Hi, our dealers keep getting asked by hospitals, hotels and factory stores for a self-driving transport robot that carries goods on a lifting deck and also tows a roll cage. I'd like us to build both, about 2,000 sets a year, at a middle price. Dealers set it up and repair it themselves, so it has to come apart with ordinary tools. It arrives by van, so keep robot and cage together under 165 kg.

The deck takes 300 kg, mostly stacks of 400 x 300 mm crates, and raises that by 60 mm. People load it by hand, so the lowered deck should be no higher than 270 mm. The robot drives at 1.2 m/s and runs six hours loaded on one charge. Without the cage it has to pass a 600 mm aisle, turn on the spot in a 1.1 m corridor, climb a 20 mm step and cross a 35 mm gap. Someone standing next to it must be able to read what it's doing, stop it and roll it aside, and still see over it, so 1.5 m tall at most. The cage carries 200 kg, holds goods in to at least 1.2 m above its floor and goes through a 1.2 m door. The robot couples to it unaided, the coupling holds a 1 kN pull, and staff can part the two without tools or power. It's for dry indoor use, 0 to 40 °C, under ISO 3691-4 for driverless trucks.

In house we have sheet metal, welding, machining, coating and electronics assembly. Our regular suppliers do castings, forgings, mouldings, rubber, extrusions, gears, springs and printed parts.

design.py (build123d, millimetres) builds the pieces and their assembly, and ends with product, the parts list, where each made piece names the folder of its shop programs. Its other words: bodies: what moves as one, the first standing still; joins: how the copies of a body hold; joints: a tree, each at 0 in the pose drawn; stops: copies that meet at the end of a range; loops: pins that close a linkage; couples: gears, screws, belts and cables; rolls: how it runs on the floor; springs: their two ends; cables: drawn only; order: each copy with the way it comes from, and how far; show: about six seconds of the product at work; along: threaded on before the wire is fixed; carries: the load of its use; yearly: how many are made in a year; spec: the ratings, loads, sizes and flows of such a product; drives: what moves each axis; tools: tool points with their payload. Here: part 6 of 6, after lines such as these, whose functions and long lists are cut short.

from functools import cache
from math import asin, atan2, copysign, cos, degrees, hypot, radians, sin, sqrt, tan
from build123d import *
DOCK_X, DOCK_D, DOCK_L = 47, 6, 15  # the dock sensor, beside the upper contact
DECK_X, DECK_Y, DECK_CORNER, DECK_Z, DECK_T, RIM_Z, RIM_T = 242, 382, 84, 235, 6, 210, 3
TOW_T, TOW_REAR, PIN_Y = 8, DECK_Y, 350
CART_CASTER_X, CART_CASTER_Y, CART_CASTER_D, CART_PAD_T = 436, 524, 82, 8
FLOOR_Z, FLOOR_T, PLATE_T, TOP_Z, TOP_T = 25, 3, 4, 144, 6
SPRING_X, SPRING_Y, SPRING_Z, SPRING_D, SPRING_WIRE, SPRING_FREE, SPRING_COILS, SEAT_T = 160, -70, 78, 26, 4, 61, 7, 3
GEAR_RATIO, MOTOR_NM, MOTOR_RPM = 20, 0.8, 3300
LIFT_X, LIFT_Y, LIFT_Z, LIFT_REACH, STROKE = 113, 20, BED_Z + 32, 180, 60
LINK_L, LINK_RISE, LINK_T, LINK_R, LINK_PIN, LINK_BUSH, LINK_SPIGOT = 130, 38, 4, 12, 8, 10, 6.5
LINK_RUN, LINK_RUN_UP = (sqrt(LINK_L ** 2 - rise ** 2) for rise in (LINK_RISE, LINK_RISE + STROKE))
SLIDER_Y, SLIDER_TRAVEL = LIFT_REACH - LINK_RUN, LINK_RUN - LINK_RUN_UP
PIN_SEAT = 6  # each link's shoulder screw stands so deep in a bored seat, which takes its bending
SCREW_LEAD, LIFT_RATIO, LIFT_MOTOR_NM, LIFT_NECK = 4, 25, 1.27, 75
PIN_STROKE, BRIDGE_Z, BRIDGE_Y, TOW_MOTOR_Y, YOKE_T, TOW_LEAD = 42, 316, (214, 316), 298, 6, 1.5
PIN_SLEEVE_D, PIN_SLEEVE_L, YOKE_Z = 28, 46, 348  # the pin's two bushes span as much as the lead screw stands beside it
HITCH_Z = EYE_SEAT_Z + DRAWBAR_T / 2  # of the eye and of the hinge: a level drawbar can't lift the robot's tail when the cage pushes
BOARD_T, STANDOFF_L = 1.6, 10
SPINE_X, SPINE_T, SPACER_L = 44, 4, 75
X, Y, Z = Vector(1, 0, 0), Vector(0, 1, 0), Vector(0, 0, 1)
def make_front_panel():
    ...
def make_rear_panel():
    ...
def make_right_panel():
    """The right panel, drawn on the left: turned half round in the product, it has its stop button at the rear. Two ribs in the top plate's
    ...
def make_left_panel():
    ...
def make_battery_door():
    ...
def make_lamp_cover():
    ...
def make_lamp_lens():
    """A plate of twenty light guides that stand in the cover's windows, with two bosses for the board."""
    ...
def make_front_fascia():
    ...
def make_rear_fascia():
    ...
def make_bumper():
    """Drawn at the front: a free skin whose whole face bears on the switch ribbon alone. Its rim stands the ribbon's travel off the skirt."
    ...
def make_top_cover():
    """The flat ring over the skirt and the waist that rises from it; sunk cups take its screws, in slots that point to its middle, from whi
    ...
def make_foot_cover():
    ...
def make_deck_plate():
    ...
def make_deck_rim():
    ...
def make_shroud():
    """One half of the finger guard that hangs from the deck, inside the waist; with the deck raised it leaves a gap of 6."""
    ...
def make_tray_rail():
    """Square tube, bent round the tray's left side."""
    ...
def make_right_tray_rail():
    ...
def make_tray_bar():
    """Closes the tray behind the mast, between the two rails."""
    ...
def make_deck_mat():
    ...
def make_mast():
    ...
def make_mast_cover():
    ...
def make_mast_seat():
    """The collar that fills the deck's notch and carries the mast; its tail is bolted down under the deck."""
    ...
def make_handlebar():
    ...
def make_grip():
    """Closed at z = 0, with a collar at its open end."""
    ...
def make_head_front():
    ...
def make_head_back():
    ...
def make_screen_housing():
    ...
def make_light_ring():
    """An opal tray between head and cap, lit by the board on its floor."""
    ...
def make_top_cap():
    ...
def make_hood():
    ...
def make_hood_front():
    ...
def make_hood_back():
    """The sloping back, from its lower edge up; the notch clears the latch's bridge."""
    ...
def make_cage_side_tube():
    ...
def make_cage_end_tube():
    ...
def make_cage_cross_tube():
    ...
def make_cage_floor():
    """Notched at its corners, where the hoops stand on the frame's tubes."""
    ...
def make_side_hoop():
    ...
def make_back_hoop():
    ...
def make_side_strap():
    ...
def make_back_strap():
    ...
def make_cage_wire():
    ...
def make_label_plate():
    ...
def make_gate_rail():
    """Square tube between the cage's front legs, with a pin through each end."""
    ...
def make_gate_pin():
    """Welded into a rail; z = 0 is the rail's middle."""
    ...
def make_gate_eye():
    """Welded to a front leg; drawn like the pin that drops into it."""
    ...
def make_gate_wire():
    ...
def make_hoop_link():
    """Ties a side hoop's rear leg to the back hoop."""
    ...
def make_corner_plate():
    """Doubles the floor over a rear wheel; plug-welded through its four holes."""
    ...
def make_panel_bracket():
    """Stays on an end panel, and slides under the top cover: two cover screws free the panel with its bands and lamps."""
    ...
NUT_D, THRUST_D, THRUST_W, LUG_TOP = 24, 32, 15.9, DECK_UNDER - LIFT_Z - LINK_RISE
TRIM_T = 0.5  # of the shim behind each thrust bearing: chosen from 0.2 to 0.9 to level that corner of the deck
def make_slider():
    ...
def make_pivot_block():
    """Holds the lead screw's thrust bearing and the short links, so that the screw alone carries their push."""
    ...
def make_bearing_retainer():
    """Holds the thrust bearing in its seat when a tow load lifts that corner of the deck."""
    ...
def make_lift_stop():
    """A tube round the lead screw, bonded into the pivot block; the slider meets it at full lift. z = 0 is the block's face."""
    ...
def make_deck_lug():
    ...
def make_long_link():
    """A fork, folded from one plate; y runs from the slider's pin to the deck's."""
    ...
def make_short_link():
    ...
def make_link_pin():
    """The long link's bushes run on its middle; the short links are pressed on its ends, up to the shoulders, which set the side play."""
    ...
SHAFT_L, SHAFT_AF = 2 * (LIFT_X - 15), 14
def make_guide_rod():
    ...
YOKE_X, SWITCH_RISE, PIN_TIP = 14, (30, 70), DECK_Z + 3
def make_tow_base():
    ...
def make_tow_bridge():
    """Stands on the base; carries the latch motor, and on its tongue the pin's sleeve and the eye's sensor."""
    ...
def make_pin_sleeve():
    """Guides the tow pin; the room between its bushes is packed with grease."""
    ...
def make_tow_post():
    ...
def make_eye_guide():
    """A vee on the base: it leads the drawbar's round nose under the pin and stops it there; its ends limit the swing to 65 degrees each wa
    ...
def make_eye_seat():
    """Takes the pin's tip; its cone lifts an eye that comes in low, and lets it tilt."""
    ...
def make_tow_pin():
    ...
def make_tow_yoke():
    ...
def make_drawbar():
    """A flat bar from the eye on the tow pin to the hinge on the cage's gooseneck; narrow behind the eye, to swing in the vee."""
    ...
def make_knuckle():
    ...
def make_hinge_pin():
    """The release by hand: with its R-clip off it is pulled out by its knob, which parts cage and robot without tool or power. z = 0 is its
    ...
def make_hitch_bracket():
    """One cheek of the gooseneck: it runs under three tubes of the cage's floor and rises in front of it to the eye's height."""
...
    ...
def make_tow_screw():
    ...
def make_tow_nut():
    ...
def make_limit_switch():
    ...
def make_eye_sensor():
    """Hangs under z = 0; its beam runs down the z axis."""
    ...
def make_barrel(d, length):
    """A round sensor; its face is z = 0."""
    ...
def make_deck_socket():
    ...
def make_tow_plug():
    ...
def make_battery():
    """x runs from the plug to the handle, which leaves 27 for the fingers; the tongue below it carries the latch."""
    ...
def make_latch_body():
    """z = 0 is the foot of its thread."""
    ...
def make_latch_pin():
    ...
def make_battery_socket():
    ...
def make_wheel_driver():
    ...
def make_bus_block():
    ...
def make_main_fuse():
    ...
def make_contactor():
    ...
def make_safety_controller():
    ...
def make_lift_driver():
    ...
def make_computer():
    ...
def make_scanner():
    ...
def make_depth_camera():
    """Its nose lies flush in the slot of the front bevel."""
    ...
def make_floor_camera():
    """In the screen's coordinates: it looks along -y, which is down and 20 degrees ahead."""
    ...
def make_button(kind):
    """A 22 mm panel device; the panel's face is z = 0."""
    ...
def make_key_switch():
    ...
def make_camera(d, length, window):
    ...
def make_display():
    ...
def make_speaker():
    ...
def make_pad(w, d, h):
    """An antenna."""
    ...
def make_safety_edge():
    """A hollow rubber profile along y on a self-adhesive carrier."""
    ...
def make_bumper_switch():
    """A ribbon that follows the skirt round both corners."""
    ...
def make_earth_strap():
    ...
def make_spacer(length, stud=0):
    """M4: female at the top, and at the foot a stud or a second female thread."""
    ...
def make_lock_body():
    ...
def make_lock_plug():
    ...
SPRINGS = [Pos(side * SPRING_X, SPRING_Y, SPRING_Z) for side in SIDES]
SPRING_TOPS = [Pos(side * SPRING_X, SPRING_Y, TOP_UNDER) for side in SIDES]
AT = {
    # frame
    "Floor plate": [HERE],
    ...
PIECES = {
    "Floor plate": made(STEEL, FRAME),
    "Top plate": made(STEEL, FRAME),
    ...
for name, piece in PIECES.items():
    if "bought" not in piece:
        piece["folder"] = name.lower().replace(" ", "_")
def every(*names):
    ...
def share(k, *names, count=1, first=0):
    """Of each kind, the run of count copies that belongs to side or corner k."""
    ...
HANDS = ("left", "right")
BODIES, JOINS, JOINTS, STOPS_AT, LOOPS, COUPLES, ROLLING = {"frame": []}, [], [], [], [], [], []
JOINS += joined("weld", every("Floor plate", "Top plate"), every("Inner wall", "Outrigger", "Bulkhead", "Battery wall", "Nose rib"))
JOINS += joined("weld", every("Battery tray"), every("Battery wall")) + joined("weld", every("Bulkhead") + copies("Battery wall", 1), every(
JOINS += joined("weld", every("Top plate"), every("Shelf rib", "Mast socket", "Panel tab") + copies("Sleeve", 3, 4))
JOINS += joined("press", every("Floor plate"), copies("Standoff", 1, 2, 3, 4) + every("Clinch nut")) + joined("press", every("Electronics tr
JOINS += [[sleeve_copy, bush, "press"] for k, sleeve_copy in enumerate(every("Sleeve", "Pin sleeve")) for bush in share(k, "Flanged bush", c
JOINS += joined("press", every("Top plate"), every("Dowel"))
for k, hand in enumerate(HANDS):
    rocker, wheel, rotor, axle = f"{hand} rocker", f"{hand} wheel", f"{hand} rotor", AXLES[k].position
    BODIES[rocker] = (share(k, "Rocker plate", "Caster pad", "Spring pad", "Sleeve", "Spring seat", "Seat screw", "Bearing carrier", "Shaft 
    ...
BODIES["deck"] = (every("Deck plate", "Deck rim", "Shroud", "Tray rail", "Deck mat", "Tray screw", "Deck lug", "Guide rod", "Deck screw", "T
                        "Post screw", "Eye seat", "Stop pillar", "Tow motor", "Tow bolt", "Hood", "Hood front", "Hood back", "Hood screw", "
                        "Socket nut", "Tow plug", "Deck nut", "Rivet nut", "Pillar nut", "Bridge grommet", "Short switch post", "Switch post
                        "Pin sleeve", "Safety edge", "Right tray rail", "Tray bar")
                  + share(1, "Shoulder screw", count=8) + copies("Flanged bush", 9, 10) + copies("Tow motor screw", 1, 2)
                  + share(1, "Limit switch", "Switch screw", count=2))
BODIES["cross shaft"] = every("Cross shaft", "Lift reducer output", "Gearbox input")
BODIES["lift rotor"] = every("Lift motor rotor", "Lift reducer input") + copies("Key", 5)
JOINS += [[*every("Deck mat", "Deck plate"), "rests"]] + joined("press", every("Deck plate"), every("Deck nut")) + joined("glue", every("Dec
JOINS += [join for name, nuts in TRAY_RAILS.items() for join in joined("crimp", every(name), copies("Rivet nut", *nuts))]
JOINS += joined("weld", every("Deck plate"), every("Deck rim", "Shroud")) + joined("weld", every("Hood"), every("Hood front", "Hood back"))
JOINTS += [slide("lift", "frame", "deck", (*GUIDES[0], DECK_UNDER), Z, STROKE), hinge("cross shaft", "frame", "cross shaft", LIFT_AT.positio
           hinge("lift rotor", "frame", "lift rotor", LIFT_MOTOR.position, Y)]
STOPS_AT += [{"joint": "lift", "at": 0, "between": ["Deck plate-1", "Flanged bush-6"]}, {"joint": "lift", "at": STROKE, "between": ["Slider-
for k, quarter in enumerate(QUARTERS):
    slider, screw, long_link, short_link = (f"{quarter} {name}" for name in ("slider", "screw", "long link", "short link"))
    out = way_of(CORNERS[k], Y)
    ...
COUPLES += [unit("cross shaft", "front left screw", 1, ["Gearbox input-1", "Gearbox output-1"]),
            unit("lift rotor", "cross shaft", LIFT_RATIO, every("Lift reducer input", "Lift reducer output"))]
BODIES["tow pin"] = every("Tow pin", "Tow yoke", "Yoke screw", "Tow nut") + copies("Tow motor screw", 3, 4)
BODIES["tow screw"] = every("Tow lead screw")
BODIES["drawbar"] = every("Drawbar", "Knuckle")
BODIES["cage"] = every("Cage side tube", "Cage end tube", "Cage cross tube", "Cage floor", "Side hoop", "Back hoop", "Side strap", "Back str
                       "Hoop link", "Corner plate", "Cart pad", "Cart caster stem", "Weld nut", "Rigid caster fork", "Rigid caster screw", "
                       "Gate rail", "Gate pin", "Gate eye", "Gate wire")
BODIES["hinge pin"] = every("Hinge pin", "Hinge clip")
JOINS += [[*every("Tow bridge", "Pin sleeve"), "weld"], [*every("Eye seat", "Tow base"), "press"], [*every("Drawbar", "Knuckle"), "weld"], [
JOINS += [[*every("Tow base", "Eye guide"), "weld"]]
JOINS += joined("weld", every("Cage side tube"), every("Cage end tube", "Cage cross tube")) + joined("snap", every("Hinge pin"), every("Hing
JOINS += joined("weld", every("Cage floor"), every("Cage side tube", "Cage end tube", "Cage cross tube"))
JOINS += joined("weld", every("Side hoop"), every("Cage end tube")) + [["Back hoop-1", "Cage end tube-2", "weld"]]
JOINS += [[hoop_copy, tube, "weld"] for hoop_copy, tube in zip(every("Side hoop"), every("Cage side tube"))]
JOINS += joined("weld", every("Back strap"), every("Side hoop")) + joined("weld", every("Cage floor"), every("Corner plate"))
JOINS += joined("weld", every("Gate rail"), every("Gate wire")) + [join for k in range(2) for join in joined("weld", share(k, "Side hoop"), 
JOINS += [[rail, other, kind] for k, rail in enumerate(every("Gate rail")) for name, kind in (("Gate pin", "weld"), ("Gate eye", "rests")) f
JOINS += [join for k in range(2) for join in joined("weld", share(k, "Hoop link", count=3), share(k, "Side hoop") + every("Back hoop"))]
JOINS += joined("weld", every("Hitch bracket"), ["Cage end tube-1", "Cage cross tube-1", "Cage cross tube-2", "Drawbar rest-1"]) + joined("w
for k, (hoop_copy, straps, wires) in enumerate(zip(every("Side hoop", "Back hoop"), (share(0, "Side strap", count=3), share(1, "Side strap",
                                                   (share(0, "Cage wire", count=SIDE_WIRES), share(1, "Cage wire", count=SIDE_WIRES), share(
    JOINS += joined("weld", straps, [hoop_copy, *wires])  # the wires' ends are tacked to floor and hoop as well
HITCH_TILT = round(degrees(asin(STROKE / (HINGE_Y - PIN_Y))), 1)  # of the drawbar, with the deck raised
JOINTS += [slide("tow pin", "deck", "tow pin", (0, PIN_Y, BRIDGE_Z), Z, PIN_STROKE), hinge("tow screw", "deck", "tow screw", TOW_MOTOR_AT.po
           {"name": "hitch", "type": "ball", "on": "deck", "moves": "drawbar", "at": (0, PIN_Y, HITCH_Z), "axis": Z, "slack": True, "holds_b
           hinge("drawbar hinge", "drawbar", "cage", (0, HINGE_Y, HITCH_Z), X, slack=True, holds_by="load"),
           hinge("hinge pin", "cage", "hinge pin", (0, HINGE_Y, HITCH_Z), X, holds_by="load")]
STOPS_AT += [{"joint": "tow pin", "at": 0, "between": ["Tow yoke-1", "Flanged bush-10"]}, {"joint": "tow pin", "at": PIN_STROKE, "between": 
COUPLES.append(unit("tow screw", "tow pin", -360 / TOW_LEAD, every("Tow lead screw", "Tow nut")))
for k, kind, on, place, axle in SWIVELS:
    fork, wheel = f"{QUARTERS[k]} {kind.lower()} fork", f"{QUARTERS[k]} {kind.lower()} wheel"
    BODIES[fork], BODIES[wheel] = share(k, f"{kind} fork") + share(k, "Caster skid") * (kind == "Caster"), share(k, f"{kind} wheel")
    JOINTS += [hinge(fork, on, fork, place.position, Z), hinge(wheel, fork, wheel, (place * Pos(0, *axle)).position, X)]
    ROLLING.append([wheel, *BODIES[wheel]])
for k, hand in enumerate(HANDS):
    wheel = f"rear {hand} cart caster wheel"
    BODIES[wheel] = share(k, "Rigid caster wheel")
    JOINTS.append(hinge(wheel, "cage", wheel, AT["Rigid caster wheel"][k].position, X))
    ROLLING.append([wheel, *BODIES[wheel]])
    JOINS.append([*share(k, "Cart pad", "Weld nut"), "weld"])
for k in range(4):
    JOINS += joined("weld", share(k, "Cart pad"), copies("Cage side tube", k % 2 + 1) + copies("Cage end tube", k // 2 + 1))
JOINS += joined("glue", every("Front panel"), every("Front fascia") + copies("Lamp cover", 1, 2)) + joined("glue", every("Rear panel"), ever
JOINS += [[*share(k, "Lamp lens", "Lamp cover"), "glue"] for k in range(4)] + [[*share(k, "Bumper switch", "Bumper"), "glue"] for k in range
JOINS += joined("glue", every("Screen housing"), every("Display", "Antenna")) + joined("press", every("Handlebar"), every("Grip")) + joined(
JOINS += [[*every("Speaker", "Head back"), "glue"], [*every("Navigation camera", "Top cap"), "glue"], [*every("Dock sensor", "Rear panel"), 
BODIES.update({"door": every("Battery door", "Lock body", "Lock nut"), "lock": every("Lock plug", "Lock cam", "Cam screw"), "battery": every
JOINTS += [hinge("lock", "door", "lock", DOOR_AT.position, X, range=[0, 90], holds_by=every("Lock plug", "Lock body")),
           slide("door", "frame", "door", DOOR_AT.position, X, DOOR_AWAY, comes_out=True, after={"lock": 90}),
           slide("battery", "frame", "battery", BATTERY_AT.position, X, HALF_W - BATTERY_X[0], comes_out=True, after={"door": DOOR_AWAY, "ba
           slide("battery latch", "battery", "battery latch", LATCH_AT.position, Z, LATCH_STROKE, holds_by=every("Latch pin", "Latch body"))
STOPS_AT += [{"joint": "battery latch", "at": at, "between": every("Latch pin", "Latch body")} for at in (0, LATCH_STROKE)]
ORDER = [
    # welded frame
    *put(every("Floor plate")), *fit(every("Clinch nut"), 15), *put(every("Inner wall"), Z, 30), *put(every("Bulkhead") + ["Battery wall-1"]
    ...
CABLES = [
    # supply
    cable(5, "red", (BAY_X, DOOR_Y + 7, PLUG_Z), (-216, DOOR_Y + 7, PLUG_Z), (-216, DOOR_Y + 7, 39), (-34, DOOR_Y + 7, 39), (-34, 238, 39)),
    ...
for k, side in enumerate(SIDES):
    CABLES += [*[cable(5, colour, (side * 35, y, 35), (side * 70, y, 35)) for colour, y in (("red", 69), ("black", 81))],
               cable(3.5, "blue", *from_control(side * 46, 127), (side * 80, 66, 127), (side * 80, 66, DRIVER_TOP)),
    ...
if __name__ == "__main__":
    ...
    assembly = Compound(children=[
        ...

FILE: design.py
        *[at * make_gearbox_housing() for at in AT["Gearbox housing"]],  # Gearbox housing
        *[at * make_hollow_shaft(24, SHAFT_AF, -43, -12.2, 2.6) for at in AT["Gearbox input"]],  # Gearbox input
        *[at * make_hollow_shaft(24, 12, 7, 23) for at in AT["Gearbox output"]],  # Gearbox output
        *[at * make_screw("ISO4762", 5, 12) for at in AT["Gearbox screw"]],  # Gearbox screw
        *[at * make_guide_rail() for at in AT["Guide rail"]],  # Guide rail
        *[at * make_screw("ISO4762", 4, 10) for at in AT["Rail screw"]],  # Rail screw
        *[at * make_carriage() for at in AT["Carriage"]],  # Carriage
        *[at * make_lead_screw() for at in AT["Lead screw"]],  # Lead screw
        *[at * make_lead_nut() for at in AT["Lead nut"]],  # Lead nut
        *[at * make_lead_screw() for at in AT["Left-hand lead screw"]],  # Left-hand lead screw
        *[at * make_lead_nut() for at in AT["Left-hand lead nut"]],  # Left-hand lead nut
        *[at * make_slider() for at in AT["Slider"]],  # Slider
        *[at * make_screw("ISO4762", 4, 12) for at in AT["Nut screw"]],  # Nut screw
        *[at * make_screw("ISO4762", 4, 40) for at in AT["Slider screw"]],  # Slider screw
        *[at * make_pivot_block() for at in AT["Pivot block"]],  # Pivot block
        *[at * make_lift_stop() for at in AT["Lift stop"]],  # Lift stop
        *[at * make_screw("ISO4762", 6, 16) for at in AT["Block screw"]],  # Block screw
        *[at * make_ring(20.1, THRUST_D, THRUST_W) for at in AT["Thrust bearing outer"]],  # Thrust bearing outer
        *[at * make_ring(12, 20, THRUST_W) for at in AT["Thrust bearing inner"]],  # Thrust bearing inner
        *[at * make_nut(12, 16, 6) for at in AT["Bearing nut"]],  # Bearing nut
        *[at * make_ring(12.1, 18, TRIM_T) for at in AT["Trim shim"]],  # Trim shim
        *[at * make_bearing_retainer() for at in AT["Bearing retainer"]],  # Bearing retainer
        *[at * make_screw("ISO4762", 5, 12) for at in AT["Retainer screw"]],  # Retainer screw
        *[at * make_long_link() for at in AT["Long link"]],  # Long link
        *[at * make_short_link() for at in AT["Short link"]],  # Short link
        *[at * make_link_pin() for at in AT["Link pin"]],  # Link pin
        *[at * make_link_bush() for at in AT["Link bush"]],  # Link bush
        *[at * make_deck_lug() for at in AT["Deck lug"]],  # Deck lug
        *[at * make_shoulder_screw(PIN_SEAT + 6, 8) for at in AT["Shoulder screw"]],  # Shoulder screw
        *[at * make_guide_rod() for at in AT["Guide rod"]],  # Guide rod
        *[at * make_screw("ISO10642", 6, 16) for at in AT["Deck screw"]],  # Deck screw
        *[at * make_front_panel() for at in AT["Front panel"]],  # Front panel
        *[at * make_rear_panel() for at in AT["Rear panel"]],  # Rear panel
        *[at * make_left_panel() for at in AT["Left panel"]],  # Left panel
        *[at * make_right_panel() for at in AT["Right panel"]],  # Right panel
        *[at * make_battery_door() for at in AT["Battery door"]],  # Battery door
        *[at * make_lamp_cover() for at in AT["Lamp cover"]],  # Lamp cover
        *[at * make_lamp_lens() for at in AT["Lamp lens"]],  # Lamp lens
        *[at * make_front_fascia() for at in AT["Front fascia"]],  # Front fascia
        *[at * make_rear_fascia() for at in AT["Rear fascia"]],  # Rear fascia
        *[at * make_bumper() for at in AT["Bumper"]],  # Bumper
        *[at * make_top_cover() for at in AT["Top cover"]],  # Top cover
        *[at * make_foot_cover() for at in AT["Foot cover"]],  # Foot cover
        *[at * make_deck_plate() for at in AT["Deck plate"]],  # Deck plate
        *[at * make_deck_rim() for at in AT["Deck rim"]],  # Deck rim
        *[at * make_shroud() for at in AT["Shroud"]],  # Shroud
        *[at * make_safety_edge() for at in AT["Safety edge"]],  # Safety edge
        *[at * make_tray_rail() for at in AT["Tray rail"]],  # Tray rail
        *[at * make_right_tray_rail() for at in AT["Right tray rail"]],  # Right tray rail
        *[at * make_tray_bar() for at in AT["Tray bar"]],  # Tray bar
        *[at * make_deck_mat() for at in AT["Deck mat"]],  # Deck mat
        *[at * make_mast_seat() for at in AT["Mast seat"]],  # Mast seat
        *[at * make_mast() for at in AT["Mast"]],  # Mast
        *[at * make_mast_cover() for at in AT["Mast cover"]],  # Mast cover
        *[at * make_screw("ISO7380", 3, 6) for at in AT["Mast cover screw"]],  # Mast cover screw
        *[at * make_handlebar() for at in AT["Handlebar"]],  # Handlebar
        *[at * make_grip() for at in AT["Grip"]],  # Grip
        *[at * make_head_front() for at in AT["Head front"]],  # Head front
        *[at * make_head_back() for at in AT["Head back"]],  # Head back
        *[at * make_screen_housing() for at in AT["Screen housing"]],  # Screen housing
        *[at * make_light_ring() for at in AT["Light ring"]],  # Light ring
        *[at * make_top_cap() for at in AT["Top cap"]],  # Top cap
        *[at * make_hood() for at in AT["Hood"]],  # Hood
        *[at * make_hood_front() for at in AT["Hood front"]],  # Hood front
        *[at * make_hood_back() for at in AT["Hood back"]],  # Hood back
        *[at * make_cage_side_tube() for at in AT["Cage side tube"]],  # Cage side tube
        *[at * make_cage_end_tube() for at in AT["Cage end tube"]],  # Cage end tube
        *[at * make_cage_cross_tube() for at in AT["Cage cross tube"]],  # Cage cross tube
        *[at * make_cage_floor() for at in AT["Cage floor"]],  # Cage floor

        *[at * make_side_hoop() for at in AT["Side hoop"]],  # Side hoop
        *[at * make_back_hoop() for at in AT["Back hoop"]],  # Back hoop
        *[at * make_side_strap() for at in AT["Side strap"]],  # Side strap
        *[at * make_back_strap() for at in AT["Back strap"]],  # Back strap
        *[at * make_cage_wire() for at in AT["Cage wire"]],  # Cage wire
        *[at * make_label_plate() for at in AT["Label plate"]],  # Label plate
        *[at * make_hoop_link() for at in AT["Hoop link"]],  # Hoop link
        *[at * make_corner_plate() for at in AT["Corner plate"]],  # Corner plate
        *[at * make_gate_rail() for at in AT["Gate rail"]],  # Gate rail
        *[at * make_gate_pin() for at in AT["Gate pin"]],  # Gate pin
        *[at * make_gate_eye() for at in AT["Gate eye"]],  # Gate eye
        *[at * make_gate_wire() for at in AT["Gate wire"]],  # Gate wire
        *[at * make_cart_pad() for at in AT["Cart pad"]],  # Cart pad
        *[at * make_cart_stem() for at in AT["Cart caster stem"]],  # Cart caster stem
        *[at * make_nut(12, 19, 10) for at in AT["Weld nut"]],  # Weld nut
        *[at * make_cart_fork() for at in AT["Cart caster fork"]],  # Cart caster fork
        *[at * make_twin_wheel(CART_CASTER_D, 6, 36.8, 10, 48) for at in AT["Cart caster wheel"]],  # Cart caster wheel
        *[at * make_rigid_fork() for at in AT["Rigid caster fork"]],  # Rigid caster fork
        *[at * make_twin_wheel(CART_CASTER_D, 6, 36.8, 10, 48) for at in AT["Rigid caster wheel"]],  # Rigid caster wheel
        *[at * make_screw("ISO7380", 6, 10) for at in AT["Rigid caster screw"]],  # Rigid caster screw
        *[at * make_hitch_bracket() for at in AT["Hitch bracket"]],  # Hitch bracket
        *[at * make_drawbar_rest() for at in AT["Drawbar rest"]],  # Drawbar rest
        *[at * make_drawbar() for at in AT["Drawbar"]],  # Drawbar
        *[at * make_knuckle() for at in AT["Knuckle"]],  # Knuckle
        *[at * make_hinge_pin() for at in AT["Hinge pin"]],  # Hinge pin
        *[at * make_r_clip() for at in AT["Hinge clip"]],  # Hinge clip
        *[at * make_tow_base() for at in AT["Tow base"]],  # Tow base
        *[at * make_eye_guide() for at in AT["Eye guide"]],  # Eye guide
        *[at * make_eye_sensor() for at in AT["Eye sensor"]],  # Eye sensor
        *[at * make_screw("ISO7380", 3, 8) for at in AT["Sensor screw"]],  # Sensor screw
        *[at * make_tow_bridge() for at in AT["Tow bridge"]],  # Tow bridge
        *[at * make_pin_sleeve() for at in AT["Pin sleeve"]],  # Pin sleeve
        *[at * make_tow_post() for at in AT["Tow post"]],  # Tow post
        *[at * make_screw("ISO4762", 6, 80) for at in AT["Post screw"]],  # Post screw
        *[at * make_eye_seat() for at in AT["Eye seat"]],  # Eye seat
        *[at * make_tow_pin() for at in AT["Tow pin"]],  # Tow pin
        *[at * make_tow_yoke() for at in AT["Tow yoke"]],  # Tow yoke
        *[at * make_screw("ISO4762", 6, 16) for at in AT["Yoke screw"]],  # Yoke screw
        *[at * make_shoulder_screw(YOKE_Z + YOKE_T + PIN_STROKE - BRIDGE_Z, 11) for at in AT["Stop pillar"]],  # Stop pillar
        *[at * make_nut(6, 11, 5) for at in AT["Pillar nut"]],  # Pillar nut
        *[at * make_tow_motor() for at in AT["Tow motor"]],  # Tow motor
        *[at * make_tow_screw() for at in AT["Tow lead screw"]],  # Tow lead screw
        *[at * make_tow_nut() for at in AT["Tow nut"]],  # Tow nut
        *[at * make_screw("ISO7380", 3, 8) for at in AT["Tow motor screw"]],  # Tow motor screw
        *[at * make_screw("ISO4762", 8, 20) for at in AT["Tow bolt"]],  # Tow bolt
        *[at * make_clinch_nut(8) for at in AT["Deck nut"]],  # Deck nut
        *[at * make_screw("ISO7380", 4, 6) for at in AT["Hood screw"]],  # Hood screw
        *[at * make_screw("ISO7380", 4, 16) for at in AT["Tray screw"]],  # Tray screw
        *[at * make_ring(4, 6, 10) for at in AT["Rivet nut"]],  # Rivet nut
        *[at * make_panel_bracket() for at in AT["Panel bracket"]],  # Panel bracket
        *[at * make_screw("ISO10642", 4, 8) for at in AT["Panel screw"]],  # Panel screw
        *[at * make_screw("ISO10642", 4, 10) for at in AT["Skirt screw"]],  # Skirt screw
        *[at * make_ear_screw() for at in AT["Bumper screw"]],  # Bumper screw
        *[at * make_flanged_sleeve() for at in AT["Cover sleeve"]],  # Cover sleeve
        *[at * make_screw("ISO7380", 4, 8) for at in AT["Cover screw"]],  # Cover screw
        *[at * make_screw("ISO7380", 4, 12) for at in AT["Bracket screw"]],  # Bracket screw
        *[at * make_screw("ISO7380", 4, 8) for at in AT["Foot cover screw"]],  # Foot cover screw
        *[at * make_screw("ISO4762", 8, 35) for at in AT["Mast bolt"]],  # Mast bolt
        *[at * make_screw("ISO4762", 8, 20) for at in AT["Seat bolt"]],  # Seat bolt
        *[at * make_head_spine() for at in AT["Head spine"]],  # Head spine
        *[at * make_bar_spacer() for at in AT["Bar spacer"]],  # Bar spacer
        *[at * make_screw("ISO7380", 4, 8) for at in AT["Spine screw"]],  # Spine screw
        *[at * make_screw("ISO7380", 5, 35) for at in AT["Handlebar screw"]],  # Handlebar screw
        *[at * make_screw("ISO7380", 4, 8) for at in AT["Head screw"]],  # Head screw
        *[at * make_spacer(SPACER_L) for at in AT["Screen spacer"]],  # Screen spacer
        *[at * make_screw("ISO10642", 4, 10) for at in AT["Spacer screw"]],  # Spacer screw
        *[at * make_screw("ISO7380", 4, 12) for at in AT["Screen screw"]],  # Screen screw
        *[at * make_screw("TAPPING", 2.9, 16) for at in AT["Ring screw"]],  # Ring screw
        *[at * make_battery() for at in AT["Battery"]],  # Battery
        *[at * make_battery_socket() for at in AT["Battery socket"]],  # Battery socket
        *[at * make_latch_body() for at in AT["Latch body"]],  # Latch body
        *[at * make_latch_pin() for at in AT["Latch pin"]],  # Latch pin
        *[at * make_screw("ISO7380", 4, 10) for at in AT["Socket screw"]],  # Socket screw
        *[at * make_lock_body() for at in AT["Lock body"]],  # Lock body
        *[at * make_lock_plug() for at in AT["Lock plug"]],  # Lock plug
        *[at * make_nut(12, 15, 2.2) for at in AT["Lock nut"]],  # Lock nut
        *[at * make_lock_cam() for at in AT["Lock cam"]],  # Lock cam
        *[at * make_screw("ISO7380", 4, 6) for at in AT["Cam screw"]],  # Cam screw
        *[at * make_charge_contact() for at in AT["Charge contact"]],  # Charge contact
        *[at * make_contact_block() for at in AT["Contact block"]],  # Contact block
        *[at * make_screw("ISO7380", 4, 10) for at in AT["Contact screw"]],  # Contact screw
        *[at * make_main_fuse() for at in AT["Main fuse"]],  # Main fuse
        *[at * make_contactor() for at in AT["Contactor"]],  # Contactor
        *[at * make_safety_controller() for at in AT["Safety controller"]],  # Safety controller
        *[at * make_bus_block() for at in AT["Bus block"]],  # Bus block
        *[at * make_wheel_driver() for at in AT["Wheel driver"]],  # Wheel driver
        *[at * make_screw("ISO7380", 4, 8) for at in AT["Floor screw"]],  # Floor screw
        *[at * make_earth_strap() for at in AT["Earth strap"]],  # Earth strap
        *[at * make_grommet(TOP_T) for at in AT["Grommet"]],  # Grommet
        *[at * make_floor_plug() for at in AT["Floor plug"]],  # Floor plug
        *[at * make_grommet(PLATE_T) for at in AT["Bridge grommet"]],  # Bridge grommet
        *[at * make_edge_trim() for at in AT["Edge trim"]],  # Edge trim
        *[at * make_deck_socket() for at in AT["Deck socket"]],  # Deck socket
        *[at * make_nut(16, 19, 3) for at in AT["Socket nut"]],  # Socket nut
        *[at * make_tow_plug() for at in AT["Tow plug"]],  # Tow plug
        *[at * make_lift_driver() for at in AT["Lift driver"]],  # Lift driver
        *[at * make_power_board() for at in AT["Power board"]],  # Power board
        *[at * make_control_board() for at in AT["Control board"]],  # Control board
        *[at * make_ring(3, 4.2, STANDOFF_L) for at in AT["Standoff"]],  # Standoff
        *[at * make_screw("ISO7380", 3, 6) for at in AT["Board screw"]],  # Board screw
        *[at * make_electronics_tray() for at in AT["Electronics tray"]],  # Electronics tray
        *[at * make_computer() for at in AT["Computer"]],  # Computer
        *[at * make_screw("ISO7380", 4, 8) for at in AT["Lid screw"]],  # Lid screw
        *[at * make_scanner() for at in AT["Laser scanner"]],  # Laser scanner
        *[at * make_screw("ISO7380", 4, 8) for at in AT["Scanner screw"]],  # Scanner screw
        *[at * make_depth_camera() for at in AT["Depth camera"]],  # Depth camera
        *[at * make_floor_camera() for at in AT["Floor camera"]],  # Floor camera
        *[at * make_screw("TAPPING", 2.2, 6.5) for at in AT["Camera screw"]],  # Camera screw
        *[at * make_barrel(DOCK_D, DOCK_L) for at in AT["Dock sensor"]],  # Dock sensor
        *[at * make_limit_switch() for at in AT["Limit switch"]],  # Limit switch
        *[at * make_spacer(SWITCH_RISE[0], 6) for at in AT["Short switch post"]],  # Short switch post
        *[at * make_spacer(SWITCH_RISE[1], 6) for at in AT["Switch post"]],  # Switch post
        *[at * make_screw("ISO7380", 4, 12) for at in AT["Switch screw"]],  # Switch screw
        *[at * make_bumper_switch() for at in AT["Bumper switch"]],  # Bumper switch
        *[at * make_lamp_board() for at in AT["Lamp board"]],  # Lamp board
        *[at * make_screw("TAPPING", 2.2, 6.5) for at in AT["Lamp screw"]],  # Lamp screw
        *[at * make_ring_board() for at in AT["Ring board"]],  # Ring board
        *[at * make_button("stop") for at in AT["Stop button"]],  # Stop button
        *[at * make_key_switch() for at in AT["Brake release"]],  # Brake release
        *[at * make_button("flush") for at in AT["Main switch"]],  # Main switch
        *[at * make_button("go") for at in AT["Go button"]],  # Go button
        *[at * make_button("plain") for at in AT["Reset button"]],  # Reset button
        *[at * make_nut(22, 25, 4) for at in AT["Panel nut"]],  # Panel nut
        *[at * make_display() for at in AT["Display"]],  # Display
        *[at * make_pad(14, 60, 1) for at in AT["Antenna"]],  # Antenna
        *[at * make_speaker() for at in AT["Speaker"]],  # Speaker
        *[at * make_camera(20, 26, 52) for at in AT["Navigation camera"]],  # Navigation camera
        *[at * make_camera(12, 20, 15) for at in AT["Mast camera"]],  # Mast camera
    ])


def plain(value):
    """Vectors and tuples as lists of numbers."""
    if isinstance(value, dict):
        return {key: plain(item) for key, item in value.items()}
    if isinstance(value, (list, tuple, Vector)):
        return [plain(item) for item in value]
    return round(value, 4) + 0 if isinstance(value, float) else value


GEAR_EFFICIENCY, PEAK = 0.94, 3
LIFT_EFFICIENCY = 0.3  # reducer, bevel gears and four trapezoidal screws
LIFT_NEWTONS = LIFT_MOTOR_NM * LIFT_RATIO * LIFT_EFFICIENCY * radians(360) / (SCREW_LEAD / 1000) * LINK_RISE / LINK_RUN  # at the bottom, where it is least
LIFT_SPEED = STROKE / (SLIDER_TRAVEL / SCREW_LEAD * LIFT_RATIO / 3000 * 60)
WHEEL_NM, PAYLOAD = MOTOR_NM * GEAR_RATIO * GEAR_EFFICIENCY, 300

product = plain({
    "name": "Mast-type transport robot with deck lift, tow unit and roll cage",
    "yearly": 2000,
    "pieces": PIECES,
    "bodies": BODIES,
    "joins": JOINS,
    "joints": JOINTS,
    "stops": STOPS_AT,
    "loops": LOOPS,
    "couples": COUPLES,
    "rolls": {"along": -Y, "wheels": ROLLING},
    "springs": [{"copy": f"Rocker spring-{k + 1}", "from": [f"{hand} rocker", SPRINGS[k].position + Z * SEAT_T], "to": ["frame", SPRING_TOPS[k].position - Z * SEAT_T]} for k, hand in enumerate(HANDS)],
    "drives": [
        *[{"joint": f"{hand} wheel", "by": share(k, "Wheel motor stator", "Wheel motor rotor"), "rated": round(WHEEL_NM), "peak": round(PEAK * WHEEL_NM), "speed": MOTOR_RPM * 6 / GEAR_RATIO, "brake": True}
          for k, hand in enumerate(HANDS)],
        {"joint": "lift", "by": every("Lift motor stator", "Lift motor rotor"), "rated": round(LIFT_NEWTONS, -2), "peak": round(2 * LIFT_NEWTONS, -2), "speed": round(LIFT_SPEED), "brake": True},
        {"joint": "tow pin", "by": every("Tow motor", "Tow lead screw"), "rated": 120, "peak": 240, "speed": 15}],
    "tools": [{"on": "Deck plate-1", "at": [0, LIFT_Y, DECK_Z], "payload_kg": PAYLOAD}],
    "carries": [{"on": ["Deck mat-1"], "newtons": round(PAYLOAD * 9.81)}],
    # Rails, all from the battery (25.6 V, 30 Ah, own protection) through the 60 A main fuse; the main switch works the battery's enable input and tells the control board:
    #   drive rail 25.6 V 60 A: contactors 2 and 1 in series, bus block, then two cores to each wheel driver (15 A, 45 A peak) and to the lift driver (20 A, 50 A peak);
    #   logic rail 25.6 V 5 A: 7.5 A fuse, bus block, power board; from there 25.6 V 3 A each to the control board and to the safety controller, and 12 V 5 A and 5 V 2 A to the computer;
    #     on 12 V hang the computer (20 W), the display (8 W) and, on its board, speaker (3 W), floor camera (2 W), navigation camera (1 W) and light ring (1.1 W): 2.9 A;
    #   charge rail 29.4 V 15 A: rear contacts, contactor 3, 20 A fuse; the contacts are dead until the robot has docked.
    # The red, black and orange power leads are single silicone cores: 6 mm2 (5 across) on the whole drive rail, which the main fuse protects, 4 mm2 (4.2) for each phase of the lift motor,
    #   2.5 mm2 (3.6) for each phase of a wheel motor. Every other cable has two cores or more, its return among them. All three fuses sit behind the rear panel.
    # Each driver has a cable to its encoder, and a blue one from the control board with CAN and the supply of its logic. The lift's brake hangs on its driver.
    # The yellow cables end on the safety controller; its lines are pulse-tested, and share no plug with the control board's 24 V.
    #   In: both contacts of the three stop buttons, the reset button, the brake release, both bumpers and the safety edges (8k2), both field outputs of each scanner, which it feeds,
    #     each wheel's encoder, the mirror contacts of both drive contactors, and a heartbeat of the control board on CAN.
    #   Out, each on its own: contactor 1, contactor 2, two torque-off channels to each driver, both leads of each wheel brake (through its driver's plug), and the tow motor's supply.
    #   A stop button, a bumper, a scanner's field, a lost heartbeat or a channel that disagrees takes the torque off and lets the brakes close; after a stop button only the reset starts it again.
    # The brake release is a key switch whose break contacts lie in both stop channels: while it is turned, the robot can't drive. Its make contact opens the brakes only at a standstill,
    #   with both contactors seen open; they close again above 0.5 m/s, or when a stop button is pressed.
    # The drivers brake with their rated torque at most, and the brakes give 16 N m at a wheel: 1.2 m/s2 with 300 kg aboard. The peak torque is for sills.
    #   In such a stop the body stays on its rear casters with 300 kg centred 300 above the deck and only 100 from the tray's front; at rest, 36 from it.
    # The lift's screws lock themselves, so the deck is driven down and stands when the motor does; a safety edge that is touched stops it within 2 mm, and only raising is then allowed.
    # The tyres pull about 300 N with an empty deck, enough for a full cage on a level floor; ramps want load in the tray, each 100 kg of which adds about 150 N.
    # The control board has a plug for each lamp and lift limit switch, for the main switch, the dock sensor, the charge contactor's coil, the battery's CAN and the safety controller,
    #   and for the tow unit, whose cable also brings back its two limit switches and the eye's sensor: the cage counts as coupled only with the eye home and the pin down.
    #   Its plugs of one size have one pin-out, and two TVS arrays guard its CAN lines.
    # The computer reads both scanners, and feeds and reads the depth camera, the mast camera and the display; its fan is its own.
    # The display's board feeds the speaker, the antennas, the navigation camera, the light ring, the go button and the floor camera, which sees the floor from the bumper to 1.6 m ahead.
    "cables": CABLES,
    "order": ORDER,
    "show": [
        {"move": {"tow pin": PIN_STROKE}, "seconds": 0.7}, {"move": {"tow pin": 0}, "seconds": 0.7}, {"light": True, "seconds": 0.3},
        {"move": {"roll": 1200}, "seconds": 2.5},
        {"move": {"lift": STROKE, "hitch.lean": -HITCH_TILT, "drawbar hinge": HITCH_TILT}, "seconds": 1.2}, {"move": {"lift": 0, "hitch.lean": 0, "drawbar hinge": 0}, "seconds": 1}],
    "spec": {
        "grams": 163000,
        "volts": 25.6, "run_hours": 6,
        "loads": [{"on": "Tow pin-1", "newtons": 1000, "way": Y, "at": [0, PIN_Y, HITCH_Z]}]},
})
